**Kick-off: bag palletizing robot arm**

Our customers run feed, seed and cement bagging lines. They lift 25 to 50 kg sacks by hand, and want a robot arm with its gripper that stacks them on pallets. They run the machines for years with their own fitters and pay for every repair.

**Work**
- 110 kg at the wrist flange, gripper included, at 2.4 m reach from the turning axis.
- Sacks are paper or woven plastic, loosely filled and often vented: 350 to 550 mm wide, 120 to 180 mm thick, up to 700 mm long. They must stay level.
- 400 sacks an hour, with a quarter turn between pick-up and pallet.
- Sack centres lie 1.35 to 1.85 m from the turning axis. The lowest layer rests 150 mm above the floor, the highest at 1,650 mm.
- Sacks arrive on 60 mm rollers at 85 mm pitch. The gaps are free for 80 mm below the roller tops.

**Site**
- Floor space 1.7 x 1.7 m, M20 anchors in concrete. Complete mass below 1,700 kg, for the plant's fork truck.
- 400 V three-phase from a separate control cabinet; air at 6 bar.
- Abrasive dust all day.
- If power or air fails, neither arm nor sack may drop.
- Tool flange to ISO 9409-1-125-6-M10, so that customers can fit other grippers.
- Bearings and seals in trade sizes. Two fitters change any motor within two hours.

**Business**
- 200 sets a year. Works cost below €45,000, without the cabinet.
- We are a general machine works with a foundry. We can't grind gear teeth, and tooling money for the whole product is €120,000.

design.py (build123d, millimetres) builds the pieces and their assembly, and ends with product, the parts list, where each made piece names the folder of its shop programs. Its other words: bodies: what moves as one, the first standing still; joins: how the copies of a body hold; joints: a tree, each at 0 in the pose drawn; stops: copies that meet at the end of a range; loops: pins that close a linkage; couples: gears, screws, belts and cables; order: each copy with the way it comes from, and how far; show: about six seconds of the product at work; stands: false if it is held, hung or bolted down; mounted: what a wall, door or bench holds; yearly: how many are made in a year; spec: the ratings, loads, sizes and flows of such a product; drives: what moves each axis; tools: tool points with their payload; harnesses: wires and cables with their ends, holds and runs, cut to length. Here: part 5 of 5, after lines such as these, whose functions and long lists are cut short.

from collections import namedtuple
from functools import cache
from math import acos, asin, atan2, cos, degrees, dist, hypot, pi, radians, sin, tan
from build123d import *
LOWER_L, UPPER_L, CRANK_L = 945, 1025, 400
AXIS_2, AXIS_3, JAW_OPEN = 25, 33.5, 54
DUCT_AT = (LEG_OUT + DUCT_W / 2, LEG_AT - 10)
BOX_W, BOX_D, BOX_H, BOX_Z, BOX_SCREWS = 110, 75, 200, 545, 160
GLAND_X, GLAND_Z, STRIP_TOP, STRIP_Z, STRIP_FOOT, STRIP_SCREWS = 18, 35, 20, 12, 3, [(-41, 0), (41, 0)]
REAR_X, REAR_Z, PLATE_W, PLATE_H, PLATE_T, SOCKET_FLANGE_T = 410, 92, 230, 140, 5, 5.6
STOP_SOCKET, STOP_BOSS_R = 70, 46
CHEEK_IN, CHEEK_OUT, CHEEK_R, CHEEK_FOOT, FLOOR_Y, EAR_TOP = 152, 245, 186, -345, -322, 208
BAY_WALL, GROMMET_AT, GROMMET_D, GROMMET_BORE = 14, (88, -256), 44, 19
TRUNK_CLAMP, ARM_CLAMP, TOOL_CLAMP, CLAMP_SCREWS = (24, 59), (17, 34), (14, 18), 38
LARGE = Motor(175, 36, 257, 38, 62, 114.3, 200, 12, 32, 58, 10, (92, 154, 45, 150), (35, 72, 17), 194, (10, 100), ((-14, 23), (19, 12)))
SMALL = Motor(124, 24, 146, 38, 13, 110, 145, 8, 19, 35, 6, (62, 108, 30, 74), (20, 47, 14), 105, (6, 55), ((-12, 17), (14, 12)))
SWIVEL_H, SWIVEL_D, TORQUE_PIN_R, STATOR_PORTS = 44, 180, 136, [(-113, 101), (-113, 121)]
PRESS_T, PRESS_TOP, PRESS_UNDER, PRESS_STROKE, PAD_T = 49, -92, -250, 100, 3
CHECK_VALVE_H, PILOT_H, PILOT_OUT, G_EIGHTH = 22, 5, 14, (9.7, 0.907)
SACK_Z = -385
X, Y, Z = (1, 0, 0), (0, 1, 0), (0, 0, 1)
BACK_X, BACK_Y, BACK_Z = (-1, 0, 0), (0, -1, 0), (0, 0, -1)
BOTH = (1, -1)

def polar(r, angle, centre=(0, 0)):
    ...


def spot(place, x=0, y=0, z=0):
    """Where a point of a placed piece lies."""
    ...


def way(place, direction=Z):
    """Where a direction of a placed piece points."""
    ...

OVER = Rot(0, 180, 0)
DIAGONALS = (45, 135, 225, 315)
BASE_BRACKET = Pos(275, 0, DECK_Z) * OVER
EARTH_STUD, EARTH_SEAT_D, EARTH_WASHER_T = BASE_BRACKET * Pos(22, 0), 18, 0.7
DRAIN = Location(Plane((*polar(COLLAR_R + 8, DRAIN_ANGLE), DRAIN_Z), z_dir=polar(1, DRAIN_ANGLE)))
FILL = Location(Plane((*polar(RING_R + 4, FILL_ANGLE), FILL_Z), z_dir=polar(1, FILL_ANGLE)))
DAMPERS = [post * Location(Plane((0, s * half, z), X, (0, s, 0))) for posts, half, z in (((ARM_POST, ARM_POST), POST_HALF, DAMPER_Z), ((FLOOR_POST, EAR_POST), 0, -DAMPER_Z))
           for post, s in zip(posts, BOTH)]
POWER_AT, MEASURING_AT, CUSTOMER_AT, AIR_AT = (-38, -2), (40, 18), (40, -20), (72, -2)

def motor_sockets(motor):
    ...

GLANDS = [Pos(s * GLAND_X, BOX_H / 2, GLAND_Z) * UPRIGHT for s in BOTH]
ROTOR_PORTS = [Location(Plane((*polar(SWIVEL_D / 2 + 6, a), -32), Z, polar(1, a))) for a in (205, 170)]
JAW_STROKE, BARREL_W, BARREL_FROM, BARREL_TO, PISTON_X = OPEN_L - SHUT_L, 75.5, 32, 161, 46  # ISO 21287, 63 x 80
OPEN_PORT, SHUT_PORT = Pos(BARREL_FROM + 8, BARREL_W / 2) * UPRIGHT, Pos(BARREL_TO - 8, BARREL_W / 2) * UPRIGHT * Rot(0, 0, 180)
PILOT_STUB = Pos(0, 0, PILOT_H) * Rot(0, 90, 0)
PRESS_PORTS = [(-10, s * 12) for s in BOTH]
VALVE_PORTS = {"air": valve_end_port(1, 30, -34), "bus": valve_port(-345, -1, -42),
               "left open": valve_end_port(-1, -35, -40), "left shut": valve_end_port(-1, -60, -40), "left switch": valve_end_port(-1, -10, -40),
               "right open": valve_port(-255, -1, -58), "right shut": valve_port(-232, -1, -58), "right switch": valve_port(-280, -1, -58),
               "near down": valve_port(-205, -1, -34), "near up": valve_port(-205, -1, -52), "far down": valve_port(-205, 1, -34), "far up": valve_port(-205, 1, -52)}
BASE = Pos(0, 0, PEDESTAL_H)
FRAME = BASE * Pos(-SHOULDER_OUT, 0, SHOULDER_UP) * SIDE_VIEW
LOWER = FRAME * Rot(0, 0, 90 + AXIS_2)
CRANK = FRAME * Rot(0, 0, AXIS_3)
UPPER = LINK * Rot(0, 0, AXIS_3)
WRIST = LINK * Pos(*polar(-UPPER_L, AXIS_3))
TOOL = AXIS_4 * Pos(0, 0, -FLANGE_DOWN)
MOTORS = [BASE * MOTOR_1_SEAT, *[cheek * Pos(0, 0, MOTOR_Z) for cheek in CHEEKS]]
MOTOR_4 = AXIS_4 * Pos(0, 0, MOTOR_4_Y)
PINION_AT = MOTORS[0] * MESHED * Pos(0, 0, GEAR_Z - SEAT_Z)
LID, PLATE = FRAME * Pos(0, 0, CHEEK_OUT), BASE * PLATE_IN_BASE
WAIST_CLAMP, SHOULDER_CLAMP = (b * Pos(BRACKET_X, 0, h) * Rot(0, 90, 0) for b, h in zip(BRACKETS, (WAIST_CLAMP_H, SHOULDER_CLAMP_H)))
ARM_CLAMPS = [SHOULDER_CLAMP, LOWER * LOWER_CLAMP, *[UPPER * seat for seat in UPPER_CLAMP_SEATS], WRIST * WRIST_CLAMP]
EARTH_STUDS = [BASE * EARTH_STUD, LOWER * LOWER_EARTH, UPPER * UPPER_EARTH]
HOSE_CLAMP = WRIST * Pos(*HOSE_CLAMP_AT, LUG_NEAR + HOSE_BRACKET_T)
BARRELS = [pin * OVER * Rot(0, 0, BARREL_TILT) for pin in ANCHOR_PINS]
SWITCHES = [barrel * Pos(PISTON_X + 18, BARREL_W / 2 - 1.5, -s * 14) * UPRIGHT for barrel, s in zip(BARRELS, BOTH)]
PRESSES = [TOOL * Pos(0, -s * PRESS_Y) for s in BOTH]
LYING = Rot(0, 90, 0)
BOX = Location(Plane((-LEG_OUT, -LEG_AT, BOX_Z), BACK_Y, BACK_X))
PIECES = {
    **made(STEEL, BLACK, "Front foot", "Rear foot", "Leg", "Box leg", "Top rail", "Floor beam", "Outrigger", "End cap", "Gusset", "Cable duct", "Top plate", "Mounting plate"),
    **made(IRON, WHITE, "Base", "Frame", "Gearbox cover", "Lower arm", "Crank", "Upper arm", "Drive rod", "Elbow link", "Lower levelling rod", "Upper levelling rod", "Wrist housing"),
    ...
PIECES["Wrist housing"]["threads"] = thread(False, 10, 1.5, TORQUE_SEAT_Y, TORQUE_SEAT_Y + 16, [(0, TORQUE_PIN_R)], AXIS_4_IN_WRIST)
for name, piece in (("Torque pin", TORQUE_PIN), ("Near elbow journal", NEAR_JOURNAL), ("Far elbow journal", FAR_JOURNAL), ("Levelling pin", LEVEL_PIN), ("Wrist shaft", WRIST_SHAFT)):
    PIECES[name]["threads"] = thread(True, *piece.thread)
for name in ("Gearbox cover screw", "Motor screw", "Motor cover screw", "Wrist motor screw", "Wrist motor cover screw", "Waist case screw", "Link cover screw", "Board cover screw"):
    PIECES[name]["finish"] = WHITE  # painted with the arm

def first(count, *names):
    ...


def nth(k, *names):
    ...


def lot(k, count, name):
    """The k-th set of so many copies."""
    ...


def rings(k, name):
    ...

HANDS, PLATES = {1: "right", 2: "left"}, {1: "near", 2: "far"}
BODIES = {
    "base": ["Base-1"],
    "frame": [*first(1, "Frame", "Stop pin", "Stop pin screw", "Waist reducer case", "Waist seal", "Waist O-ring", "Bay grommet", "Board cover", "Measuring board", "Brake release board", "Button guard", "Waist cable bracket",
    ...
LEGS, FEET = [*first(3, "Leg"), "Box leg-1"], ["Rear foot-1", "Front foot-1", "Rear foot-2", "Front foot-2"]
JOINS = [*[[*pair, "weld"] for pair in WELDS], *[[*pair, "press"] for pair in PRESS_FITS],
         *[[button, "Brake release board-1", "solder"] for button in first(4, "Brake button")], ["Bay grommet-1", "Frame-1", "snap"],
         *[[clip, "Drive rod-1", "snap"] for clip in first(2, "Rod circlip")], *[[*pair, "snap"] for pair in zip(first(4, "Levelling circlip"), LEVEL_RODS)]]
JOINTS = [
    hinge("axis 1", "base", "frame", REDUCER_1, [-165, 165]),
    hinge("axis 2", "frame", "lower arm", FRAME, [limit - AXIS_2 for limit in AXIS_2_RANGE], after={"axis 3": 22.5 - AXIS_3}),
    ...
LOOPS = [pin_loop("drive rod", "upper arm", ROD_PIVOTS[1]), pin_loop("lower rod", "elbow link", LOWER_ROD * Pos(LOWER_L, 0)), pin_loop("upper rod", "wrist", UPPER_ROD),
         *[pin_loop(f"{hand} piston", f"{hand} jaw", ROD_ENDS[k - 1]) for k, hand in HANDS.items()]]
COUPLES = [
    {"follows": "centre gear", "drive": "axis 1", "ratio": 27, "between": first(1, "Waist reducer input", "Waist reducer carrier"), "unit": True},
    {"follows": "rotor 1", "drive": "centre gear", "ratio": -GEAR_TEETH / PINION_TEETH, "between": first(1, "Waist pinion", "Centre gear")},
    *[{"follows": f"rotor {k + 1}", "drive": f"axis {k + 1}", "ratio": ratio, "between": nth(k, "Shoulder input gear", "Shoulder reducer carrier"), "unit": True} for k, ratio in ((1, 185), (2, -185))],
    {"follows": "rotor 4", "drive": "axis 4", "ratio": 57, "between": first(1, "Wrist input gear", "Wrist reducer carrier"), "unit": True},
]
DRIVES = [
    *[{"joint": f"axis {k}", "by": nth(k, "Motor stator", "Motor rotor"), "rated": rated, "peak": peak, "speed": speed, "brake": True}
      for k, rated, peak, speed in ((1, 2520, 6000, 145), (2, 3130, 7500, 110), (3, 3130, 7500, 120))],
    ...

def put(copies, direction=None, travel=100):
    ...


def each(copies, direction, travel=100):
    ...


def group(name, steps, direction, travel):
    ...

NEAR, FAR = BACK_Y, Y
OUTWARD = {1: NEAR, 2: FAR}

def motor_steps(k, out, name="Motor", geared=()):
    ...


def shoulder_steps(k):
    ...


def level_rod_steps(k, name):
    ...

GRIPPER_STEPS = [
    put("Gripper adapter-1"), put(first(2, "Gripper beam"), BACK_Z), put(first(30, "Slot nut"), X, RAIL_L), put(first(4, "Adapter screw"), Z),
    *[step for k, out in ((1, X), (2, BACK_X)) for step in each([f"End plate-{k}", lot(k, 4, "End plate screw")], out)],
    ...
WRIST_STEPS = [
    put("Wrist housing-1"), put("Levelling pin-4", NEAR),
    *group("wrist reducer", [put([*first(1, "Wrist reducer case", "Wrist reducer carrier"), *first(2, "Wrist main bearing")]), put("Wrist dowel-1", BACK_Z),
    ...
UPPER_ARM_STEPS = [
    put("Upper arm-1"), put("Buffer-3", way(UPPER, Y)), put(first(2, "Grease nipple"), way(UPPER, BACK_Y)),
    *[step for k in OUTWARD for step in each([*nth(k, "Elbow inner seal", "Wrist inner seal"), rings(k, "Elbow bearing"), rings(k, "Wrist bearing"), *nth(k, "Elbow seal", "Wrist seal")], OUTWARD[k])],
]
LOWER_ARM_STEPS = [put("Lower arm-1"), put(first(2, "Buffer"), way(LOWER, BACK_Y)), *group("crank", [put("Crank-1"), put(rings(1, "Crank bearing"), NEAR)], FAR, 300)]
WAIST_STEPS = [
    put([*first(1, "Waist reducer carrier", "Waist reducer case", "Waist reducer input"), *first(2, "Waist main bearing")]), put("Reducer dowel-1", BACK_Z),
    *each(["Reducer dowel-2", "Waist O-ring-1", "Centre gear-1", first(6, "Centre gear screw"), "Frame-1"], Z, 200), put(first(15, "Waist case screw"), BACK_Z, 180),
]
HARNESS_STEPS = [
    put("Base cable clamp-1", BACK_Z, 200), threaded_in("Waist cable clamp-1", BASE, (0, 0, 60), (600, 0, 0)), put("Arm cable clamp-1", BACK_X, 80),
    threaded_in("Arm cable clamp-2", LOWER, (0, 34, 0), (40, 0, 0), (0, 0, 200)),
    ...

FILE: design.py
# The arm is built and wired on a stand that leaves its base open from below.
ARM_STEPS = [
    put("Base-1"), *each(["Cable tube-1", "Cable tube O-ring-1"], Z, 260),
    *group("waist", WAIST_STEPS, Z, 300), put(first(12, "Waist carrier screw"), BACK_Z, 200), put("Waist seal-1", Z, 600),
    {"put": ["Stop pin-1"], "path": [(0, 0, -STOP_SOCKET - 5), (-300, 0, 0)]}, put(["Stop pin screw-1", "Filling plug-3"], Z),
    put("Oil plug-1", way(FILL)), put("Waist drain coupling-1", way(DRAIN), 60), put("Levelling pin-1", NEAR),
    *[step for k, pad in enumerate(DAMPERS, 1) for step in each(nth(k, "Damper", "Damper screw"), way(FRAME * pad), 50)],
    *each([first(1, "Waist cable bracket", "Shoulder cable bracket"), first(4, "Bracket screw")], Z),
    *motor_steps(1, Z, geared=[put("Waist pinion-1", BACK_Z), put("Pinion set screw-1", way(PINION_AT, BACK_X))]),
    *group("lower arm", LOWER_ARM_STEPS, way(FRAME * Rot(0, 0, 200), X), 600), *shoulder_steps(1), *shoulder_steps(2),
    *group("upper arm", UPPER_ARM_STEPS, way(LOWER, X), 300),
    put("Near elbow journal-1", NEAR, 150), *each(["Tie rod-1", "Elbow spacer-1", "Far elbow journal-1"], FAR, 300),
    *[step for k in OUTWARD for step in each(nth(k, "Tie rod washer", "Tie rod nut"), OUTWARD[k])], *each(["Elbow ring nut-1", "Elbow cover-1"], NEAR),
    put("Elbow cover set screw-1", X, 30), put("Elbow cover set screw-2", BACK_X, 30),
    *group("elbow link", [put("Elbow link-1"), put(rings(1, "Link bearing"), FAR), put(["Levelling pin-2", "Levelling pin-3"], NEAR)], FAR, 100),
    *each(["Elbow ring nut-2", "Link cover-1", first(4, "Link cover screw")], FAR),
    *group("drive rod", [put("Drive rod-1"), *each([rings(1, "Rod bearing"), rings(2, "Rod bearing"), first(2, "Rod circlip")], NEAR)], way(CRANK, X), 200),
    put(first(2, "Rod pin"), NEAR, 130), *each([first(2, "Rod sleeve"), first(2, "Rod pin screw")], FAR, 55),
    *group("wrist", WRIST_STEPS, way(UPPER, BACK_X), 200),
    *[step for k in OUTWARD for step in each(nth(k, "Wrist shim", "Wrist journal"), OUTWARD[k])], put("Wrist shaft-1", NEAR, 260), put("Wrist lock nut-1", FAR),
    *[step for k in OUTWARD for step in each([lot(k, 4, "Wrist journal screw"), *nth(k, "Wrist grease nipple", "Wrist cap")], OUTWARD[k])],
    *level_rod_steps(1, "Lower levelling rod"), *level_rod_steps(2, "Upper levelling rod"),
    *HARNESS_STEPS,
    *group("boards", [put("Board cover-1"), *group("brake board", [put("Brake release board-1"), put(first(4, "Brake button"), NEAR)], FAR, 60),
                      *each(["Measuring board-1", first(8, "Board screw")], FAR), *each([first(4, "Button boot"), "Button guard-1", first(6, "Button guard screw")], NEAR)], NEAR, 100),
    put(first(4, "Board cover screw"), NEAR),
    *group("connectors", [put("Connector plate-1"), *each([["Power socket-1", "Air inlet-1", *first(2, "Signal socket")], first(4, "Power socket screw")], X)], X, 100),
    put(first(4, "Connector plate screw"), X),
]
ORDER = [
    put("Top plate-1"), *each([LEGS, *first(4, "Top rail"), first(4, "Floor beam"), first(12, "Gusset"), first(6, "Outrigger"), first(6, "End cap"), FEET], BACK_Z, 800),
    put("Cable duct-1", X), *each(["Mounting plate-1", first(2, "Guide pin")], Z),
    *group("junction box", [put("Junction box-1"), *each(["Terminal strip-1", first(2, "Terminal strip screw")], BACK_X), put(first(2, "Cable gland"), Z)], BACK_X, 100),
    put(first(2, "Junction box screw"), BACK_X),
    *group("arm", ARM_STEPS, Z, 100),
    *[{"put": lot(k, 2, name), "path": [(0, 0, 90), (*polar(300, a), 0)]} for name in ("Base washer", "Base bolt") for k, a in enumerate(DIAGONALS, 1)],
    *group("gripper", GRIPPER_STEPS, BACK_Z, 150), put(first(6, "Gripper screw"), BACK_Z, 150),
    *each(["Junction lid-1", first(4, "Junction lid screw")], BACK_X),
]


# ======== Wiring
# The controller stands in its own cabinet, and meets the arm at the connector plate.
#   Drives, 400 V three-phase: power socket 1-12 to the motors, 10.5 A (25 A peak) on axes 1 to 3 and 3.5 A (10.5 A peak) on axis 4.
#     The power plugs are rated for 630 V, M23 at 28 A and M17 at 14 A, and take the brake too. Each resolver has its own plug and screened cable.
#   Earth: the power socket's leading contact to a splice in the base, and from there to the base, both arms and each motor; the motors' flanges earth the frame and the wrist.
#   Brakes, 24 V 2.9 A: power socket 17-19 to the brake release board, and from its diodes and buttons to the four brakes.
#   Measuring, 24 V 0.1 A and RS-485: signal socket 1 to the measuring board, which excites and reads the four resolvers. The screens end on its ground.
#   Gripper, 24 V 0.3 A and its bus: cabinet, cable duct, junction box, signal socket 2, slip ring, valve terminal, which reads both jaw switches and its pressure switch.
#   Air, 6 bar: air inlet, rotary union, valve terminal, cylinders. Without current the bistable valves stay as they are. Without air the check valves
#     keep the jaws' cylinders full, since only pressure in the opening line lifts them, and the pressure switch stops the robot.
#   Protection: the cabinet fuses every rail, and its drives trip on each motor's thermal model.
#   Stop: the cabinet's two stop channels open the drives' contactors and drop LIFT, so that the springs set all brakes.
def end(copy, by, place, **more):
    return {"on": copy, "by": by, "at": spot(place), "out": way(place), "row": way(place, X), **more}


def plate_end(copy, by, centre, depth, **more):
    return end("Connector plate-1", by, PLATE * Pos(*centre, PLATE_T - depth) * OVER, drawn=copy, fitted_in_place=True, **more)


def clamped(copy, place, size):
    return {"by": copy, "at": spot(place, z=size[1]), "along": way(place, X)}


def led(place, *points):
    return [spot(place, *point) for point in points]


def cable(kind, start, finish, nets, start_pins, finish_pins, amps, colours=("brown", "blue", "white", "green", "yellow", "grey")):
    cores = [[net, str(a), str(b), colour, 0 if net == "PE" else amps] for net, a, b, colour in zip(nets, start_pins, finish_pins, colours)]
    return {"kind": kind, "from": start, "to": finish, "cores": cores}


def hose(start, finish, d=6):
    return {"kind": f"black PU hose {d}x{d - 2}", "d": d, "finish": "black rubber", "from": start, "to": finish}


def earth_wire(finish, section=2.5):
    return ["PE", "earth splice", finish, f"{section} mm2 flex 600 V green-yellow", 0]


def motor_wires(k):
    section, amps = (0.75, 3.5) if k == 4 else (2.5, 10.5)
    phases = (("U", 1, "brown"), ("V", 2, "black"), ("W", 6, "grey"))
    return [*[[f"{net}{k}", f"power.{3 * k - 2 + n}", f"motor {k}.{pin}", f"{section} mm2 flex 600 V {colour}", amps] for n, (net, pin, colour) in enumerate(phases)],
            earth_wire(f"motor {k}.PE", section)]


def motor_cables(k):
    pin = 3 * k - 2
    return [cable("2x0.25 robot cable 600 V", "brakes", f"motor {k}", [f"BRAKE{k}", "0V_BRAKE"], (k + 1, k + 7), (4, 5), 0.8),
            cable("6x0.14 screened robot cable", "resolvers", f"resolver {k}", ["EXC", "GND", f"SIN{k}", "REF", f"COS{k}", "REF"], [pin + n + row for n in range(3) for row in (0, 12)], range(1, 7), 0.03)]


def motor_ends(k, copy, place, motor, plug, amps, **more):
    power, signal = (place * socket for socket in motor_sockets(motor))
    return {f"motor {k}": end(copy, plug, power, amps=amps, keyed="by reach", **more), f"resolver {k}": end(copy, "M12 8", signal, keyed="by reach", **more)}


def earth_lug(k, out):
    stud = EARTH_STUDS[k - 1]
    return {"on": f"Earth screw-{k}", "by": "ring M6", "at": spot(stud, z=EARTH_WASHER_T), "out": out, "row": way(stud)}


def gripper_bus(start, finish):
    return cable("4x0.25 screened robot cable", start, finish, ["+24V_TOOL", "0V_TOOL", "TOOL_A", "TOOL_B"], (1, 3, 2, 4), (1, 3, 2, 4), 0.3)


def lead(name, start, finish, length, points, line):
    """One cable or hose between two units."""
    return {"name": name, "ends": {"a": start, "b": finish}, "runs": [["a", length, *points, "b"]], "cables": [line]}


def valve(port, by="fitting"):
    return end("Valve terminal-1", by, TOOL * VALVE_PORTS[port])


def pale(*via):
    return {"via": list(via), "cover": "white sleeve"}


def dark(*via):
    return {"via": list(via), "cover": "braid"}


ARM_HARNESS = {
    "name": "Arm", "after": "Hose clamp-1",
    "ends": {
        "power": plate_end("Power socket-1", "heavy-duty 32", POWER_AT, 18, amps=16),
        "measuring": plate_end("Signal socket-1", "M23 12", MEASURING_AT, 16, keyed="N code"),
        "customer": plate_end("Signal socket-2", "M23 12", CUSTOMER_AT, 16, keyed="20 degree code"),
        "air": end("Air inlet-1", "fitting", PLATE * Pos(*AIR_AT, PLATE_T - 16) * OVER),
        "earth splice": {"by": "splice", "at": spot(BASE, 200, 20, 100), "along": BACK_X},
        "base earth": earth_lug(1, BACK_X), "lower arm earth": earth_lug(2, way(LOWER, BACK_X)), "upper arm earth": earth_lug(3, way(UPPER, X)),
        "bus": {"board": "Measuring board-1", "ref": "J1"}, "resolvers": {"board": "Measuring board-1", "ref": "J2"}, "brakes": {"board": "Brake release board-1", "ref": "J1"},
        **motor_ends(1, "Motor housing-1", MOTORS[0], LARGE, "M23 6", 28, exit=BACK_Z),
        **motor_ends(2, "Motor housing-2", MOTORS[1], LARGE, "M23 6", 28), **motor_ends(3, "Motor housing-3", MOTORS[2], LARGE, "M23 6", 28),
        **motor_ends(4, "Wrist motor housing-1", MOTOR_4, SMALL, "M17 7", 14, exit=BACK_Z),
        "swivel air": end("Swivel stator-1", "fitting", TOOL * Pos(*STATOR_PORTS[0], 5), after="Gripper screw-1"),
        "slip ring": end("Swivel stator-1", "M8 4", TOOL * Pos(*STATOR_PORTS[1], 5), after="Gripper screw-1"),
    },
    "holds": {
        "base": clamped("Base cable clamp-1", BASE * BASE_BRACKET, TRUNK_CLAMP), "waist": clamped("Waist cable clamp-1", WAIST_CLAMP, TRUNK_CLAMP),
        **{name: clamped(f"Arm cable clamp-{k + 1}", ARM_CLAMPS[k], ARM_CLAMP) for k, name in enumerate(("shoulder", "lower arm", "elbow", "upper arm", "wrist"))},
        "lug": clamped("Hose clamp-1", HOSE_CLAMP, TOOL_CLAMP),
        "boards": {"at": spot(FRAME, *GROMMET_AT, CHEEK_IN + BAY_WALL + 8), "along": NEAR}, "swivel": {"at": spot(TOOL, -113, 111, 110), "along": Z},
        "resolver fork": {"at": spot(FRAME, *GROMMET_AT, 110), "along": NEAR}, "earth fork": {"at": spot(UPPER, -480, 82, 15), "along": way(UPPER * Rot(0, 0, 6), X)},
    },
    "runs": [
        ["power", 175, "base"], ["measuring", 178, "base"], ["customer", 175, "base"], ["air", 185, "base"], ["base", 115, "earth splice", 61, "base earth"],
        # Through the waist the lines lie loose side by side, and a slack loop of them under the deck shares the twist
        ["base", 930, *led(BASE, (170, -30, 60), (70, -115, 45), (-60, -105, 40), (-75, -15, 55), (-10, 0, 140), (0, 0, 280)), "waist"],
        pale("waist", 460, *led(FRAME, (255, -235, 50), (243, -300, 115), (235, -322, 170), (232, -270, 222)), "motor 1"),
        *[pale("waist", 820, *led(FRAME, (240, -235, s * 45), (214, -280, s * 130), (212, -305, s * 270), (110, -320, s * 430), (-14 * s, -245, s * 535)), f"motor {k}") for k, s in ((2, 1), (3, -1))],
        dark("waist", 290, *led(FRAME, (215, -235, 0), (115, -255, 30)), "resolver fork"), dark("resolver fork", 64, "boards"), ["boards", 95, "bus"], ["boards", 83, "resolvers"], ["boards", 105, "brakes"],
        pale("resolver fork", 490, *led(FRAME, (130, -275, 62), (200, -305, 120), (220, -325, 200), (245, -270, 255)), "resolver 1"),
        pale("resolver fork", 770, *led(FRAME, (135, -260, 66), (202, -262, 135), (208, -285, 270), (130, -295, 430), (25, -225, 535)), "resolver 2"),
        pale("resolver fork", 905, *led(FRAME, (120, -268, 0), (200, -262, -125), (208, -285, -270), (100, -295, -430), (-15, -225, -535)), "resolver 3"),
        dark("waist", 425, *led(FRAME, (210, -235, -15), (110, -285, 0), (20, -300, 25)), "shoulder"),
        dark("shoulder", 770, *led(LOWER, (0, 30, 25), (250, 25, 10)), "lower arm"),
        dark("lower arm", 825, *led(LOWER, (760, 0, 0)), *led(UPPER, (50, 10, 0), (-20, 75, 0), (-140, 100, 10)), "elbow"), ["lower arm", 140, "lower arm earth"],
        dark("elbow", 230, "earth fork", 255, "upper arm"), ["earth fork", 145, "upper arm earth"],
        dark("upper arm", 425, *led(UPPER, (-900, 35, 5), (-UPPER_L, 28, 0)), "wrist"),  # over the wrist's shaft
        pale("wrist", 300, *led(WRIST, (-125, -100, 45), (-195, -100, 104)), "motor 4"), pale("wrist", 240, *led(WRIST, (-125, -85, 40), (-175, -80, 84)), "resolver 4"),
        dark("wrist", 455, *led(WRIST, (-130, -60, -30), (-145, 40, -80), (-190, 180, -108)), "lug"),
        pale("lug", 390, *led(WRIST, (-328, 180, -110)), "swivel"), ["swivel", 109, "swivel air"], ["swivel", 79, "slip ring"],
    ],
    "wires": [
        *[wire for k in (1, 2, 3, 4) for wire in motor_wires(k)], *map(earth_wire, ("power.PE", "base earth", "lower arm earth", "upper arm earth")),
        *[[net, f"power.{a}", f"brakes.{b}", f"0.75 mm2 flex 600 V {colour}", 2.9] for net, a, b, colour in (("+24V_BRAKE", 17, 1, "red"), ("0V_BRAKE", 18, 7, "blue"), ("LIFT", 19, 6, "white"))],
    ],
    "cables": [
        *[line for k in (1, 2, 3, 4) for line in motor_cables(k)],
        cable("4x0.25 screened robot cable", "measuring", "bus", ["+24V", "GND", "BUS_A", "BUS_B"], range(1, 5), range(1, 5), 0.1),
        gripper_bus("customer", "slip ring"), hose("air", "swivel air", 8),
    ],
}
# Free length and way of each line to the cylinders; the jaws' lines are cut to suit the width that the jaws are set to
JAW_LINES = {
    "right open": (740, [(-225, -165, -45), (0, -200, -65), (250, -215, -40), (365, -195, -25)]),
    "right shut": (595, [(-205, -155, -54), (0, -190, -72), (180, -195, -40), (250, -188, -28)]),
    "right switch": (680, [(-245, -180, -40), (0, -210, -65), (260, -215, -70)]),
    "left open": (255, [(-455, -75, -34), (-425, -170, -25)]),
    "left shut": (365, [(-438, -90, -30), (-390, -215, -24), (-295, -210, -28)]),
    "left switch": (470, [(-475, -60, -40), (-420, -225, -45), (-300, -235, -65)]),
}
PRESS_LINES = {f"{side} {stroke}": (218, [(-170, s * 146, z)]) for side, s in (("near", -1), ("far", 1)) for stroke, z in (("down", -44), ("up", -60))}


def gripper_line(port, finish, line, by="fitting"):
    """The gripper is piped on the bench."""
    length, points = (JAW_LINES | PRESS_LINES)[port]
    return lead(port.capitalize(), valve(port, by) | {"keyed": "label"}, finish, length, led(TOOL, *points), line) | {"after": "Valve terminal screw-1"}


def box_cable(name, k, finish, *run):
    """From one group of the junction box's terminals, through the gland above it."""
    gland = BOX * GLANDS[k - 1]
    terminals = end("Terminal strip-1", "ferrule", gland * Pos(0, 0, STRIP_TOP - BOX_H / 2), pitch=5)
    return {"name": name, "after": "Gripper screw-1", "ends": {"a": terminals, "b": finish}, "holds": {"gland": {"by": f"Cable gland-{k}", "at": spot(gland, z=7), "along": Z}},
            "runs": [["a", 85, "gland", *run, "b"]], "cables": [gripper_bus("a", "b")]}


def pilot_end(copy, port):
    return end(copy, "fitting", port * PILOT_STUB * Pos(0, 0, PILOT_OUT))


HARNESSES = [
    ARM_HARNESS,
    box_cable("Gripper supply", 2, end("Signal socket-2", "M23 12", PLATE * Pos(*CUSTOMER_AT, PLATE_T + 24)), 2180,
              *led(BASE, (-445, -312, -70), (-405, -200, -32), (-396, -110, 8), (-374, -20, 8), (-375, 110, 8), (-396, 200, 8), (-402, 300, -34), (-385, 400, -36), (0, 404, -36), (385, 402, -36), (500, 300, -10), (550, 100, 60))),
    box_cable("Cabinet cable", 1, {"by": "open", "at": (DUCT_AT[0] + 130, DUCT_AT[1], 5), "out": BACK_X}, 2710,
              *led(BASE, (-450, -345, -75), (-414, -230, -34), (-412, 0, -34), (-413, 330, -34), (-385, 412, -34), (0, 413, -34), (390, 412, -34), (*DUCT_AT, -90)), (*DUCT_AT, 400), (*DUCT_AT, 100)),
    lead("Gripper air", end("Swivel rotor-1", "fitting", TOOL * ROTOR_PORTS[1]), valve("air"), 90, [], hose("a", "b", 8)),
    lead("Gripper bus", end("Swivel rotor-1", "M8 4", TOOL * ROTOR_PORTS[0]), valve("bus", "M8 4") | {"exit": X, "row": Z}, 270, led(TOOL, (-165, -105, -20), (-230, -132, -20)), gripper_bus("a", "b")),
    *[line for (k, hand), barrel in zip(HANDS.items(), BARRELS) for line in (
        gripper_line(f"{hand} open", end(f"Jaw cylinder barrel-{k}", "fitting", barrel * OPEN_PORT * Pos(0, 0, 10)), hose("a", "b")),
        gripper_line(f"{hand} shut", end(f"Jaw check valve-{k}", "fitting", barrel * SHUT_PORT * Pos(0, 0, CHECK_VALVE_H)), hose("a", "b")),
        lead(f"{hand.capitalize()} pilot", pilot_end(f"Jaw cylinder barrel-{k}", barrel * OPEN_PORT), pilot_end(f"Jaw check valve-{k}", barrel * SHUT_PORT), 90, [], hose("a", "b", 4))
        | {"after": "Valve terminal screw-1"})],
    *[gripper_line(f"{hand} switch", end(f"Jaw switch-{k}", "mould", SWITCHES[k - 1] * Pos(14, 0, 2.8) * LYING),
                   cable("2x0.25 cable", "a", "b", ["+24V_TOOL", f"SHUT{k}"], (1, 3), (1, 2), 0.01), "M8 3") for k, hand in HANDS.items()],
    *[gripper_line(f"{side} {stroke}", end(f"Press cylinder body-{k}", "fitting", PRESSES[k - 1] * Pos(*port, PRESS_TOP + 6) * Rot(0, -90, 0) * Pos(0, 0, 6.5)), hose("a", "b"))
      for k, side in PLATES.items() for stroke, port in zip(("down", "up"), PRESS_PORTS[::-BOTH[k - 1]])],
]


def gripping(shut):
    return {**{f"{hand} jaw": -JAW_OPEN * shut for hand in HANDS.values()}, **{f"{side} press": 70 * shut for side in PLATES.values()}}

product = {
    "name": "Bag palletizing robot",
    "yearly": 200,
    "pieces": PIECES, "bodies": BODIES, "joins": JOINS, "joints": JOINTS, "loops": LOOPS, "couples": COUPLES, "drives": DRIVES, "order": ORDER,
    "stops": [*[{"joint": f"{hand} piston", "at": end, "between": nth(k, "Jaw cylinder rod", "Jaw cylinder barrel")} for k, hand in HANDS.items() for end in (-JAW_STROKE, 0)],
              *[{"joint": f"{side} press", "at": end, "between": nth(k, "Press cylinder slide", "Press cylinder body")} for k, side in PLATES.items() for end in (0, PRESS_STROKE)]],
    "harnesses": HARNESSES,
    "tools": [{"on": "Gripper adapter-1", "at": spot(TOOL, z=SACK_Z), "payload_kg": 60}],
    "show": [
        {"move": {"axis 2": 18, "axis 3": 20}, "seconds": 0.9},
        {"move": gripping(1), "seconds": 0.6},
        {"move": {"axis 2": -28, "axis 3": -22}, "seconds": 1.0},
        {"move": {"axis 1": 85, "axis 2": 5, "axis 3": 0, "axis 4": -175}, "seconds": 1.3},
        {"move": {"axis 2": 36, "axis 3": 18}, "seconds": 0.8},
        {"move": gripping(0), "seconds": 0.6},
        {"move": {"axis 1": 0, "axis 2": 0, "axis 3": 0, "axis 4": 0}, "seconds": 1.4},
    ],
    "stands": False, "mounted": FEET,
    # The arm's 925 kg, and an estimated 60 kg of gripper and 500 kg of pedestal.
    "spec": {"grams": 1485000, "volts": 400},
}
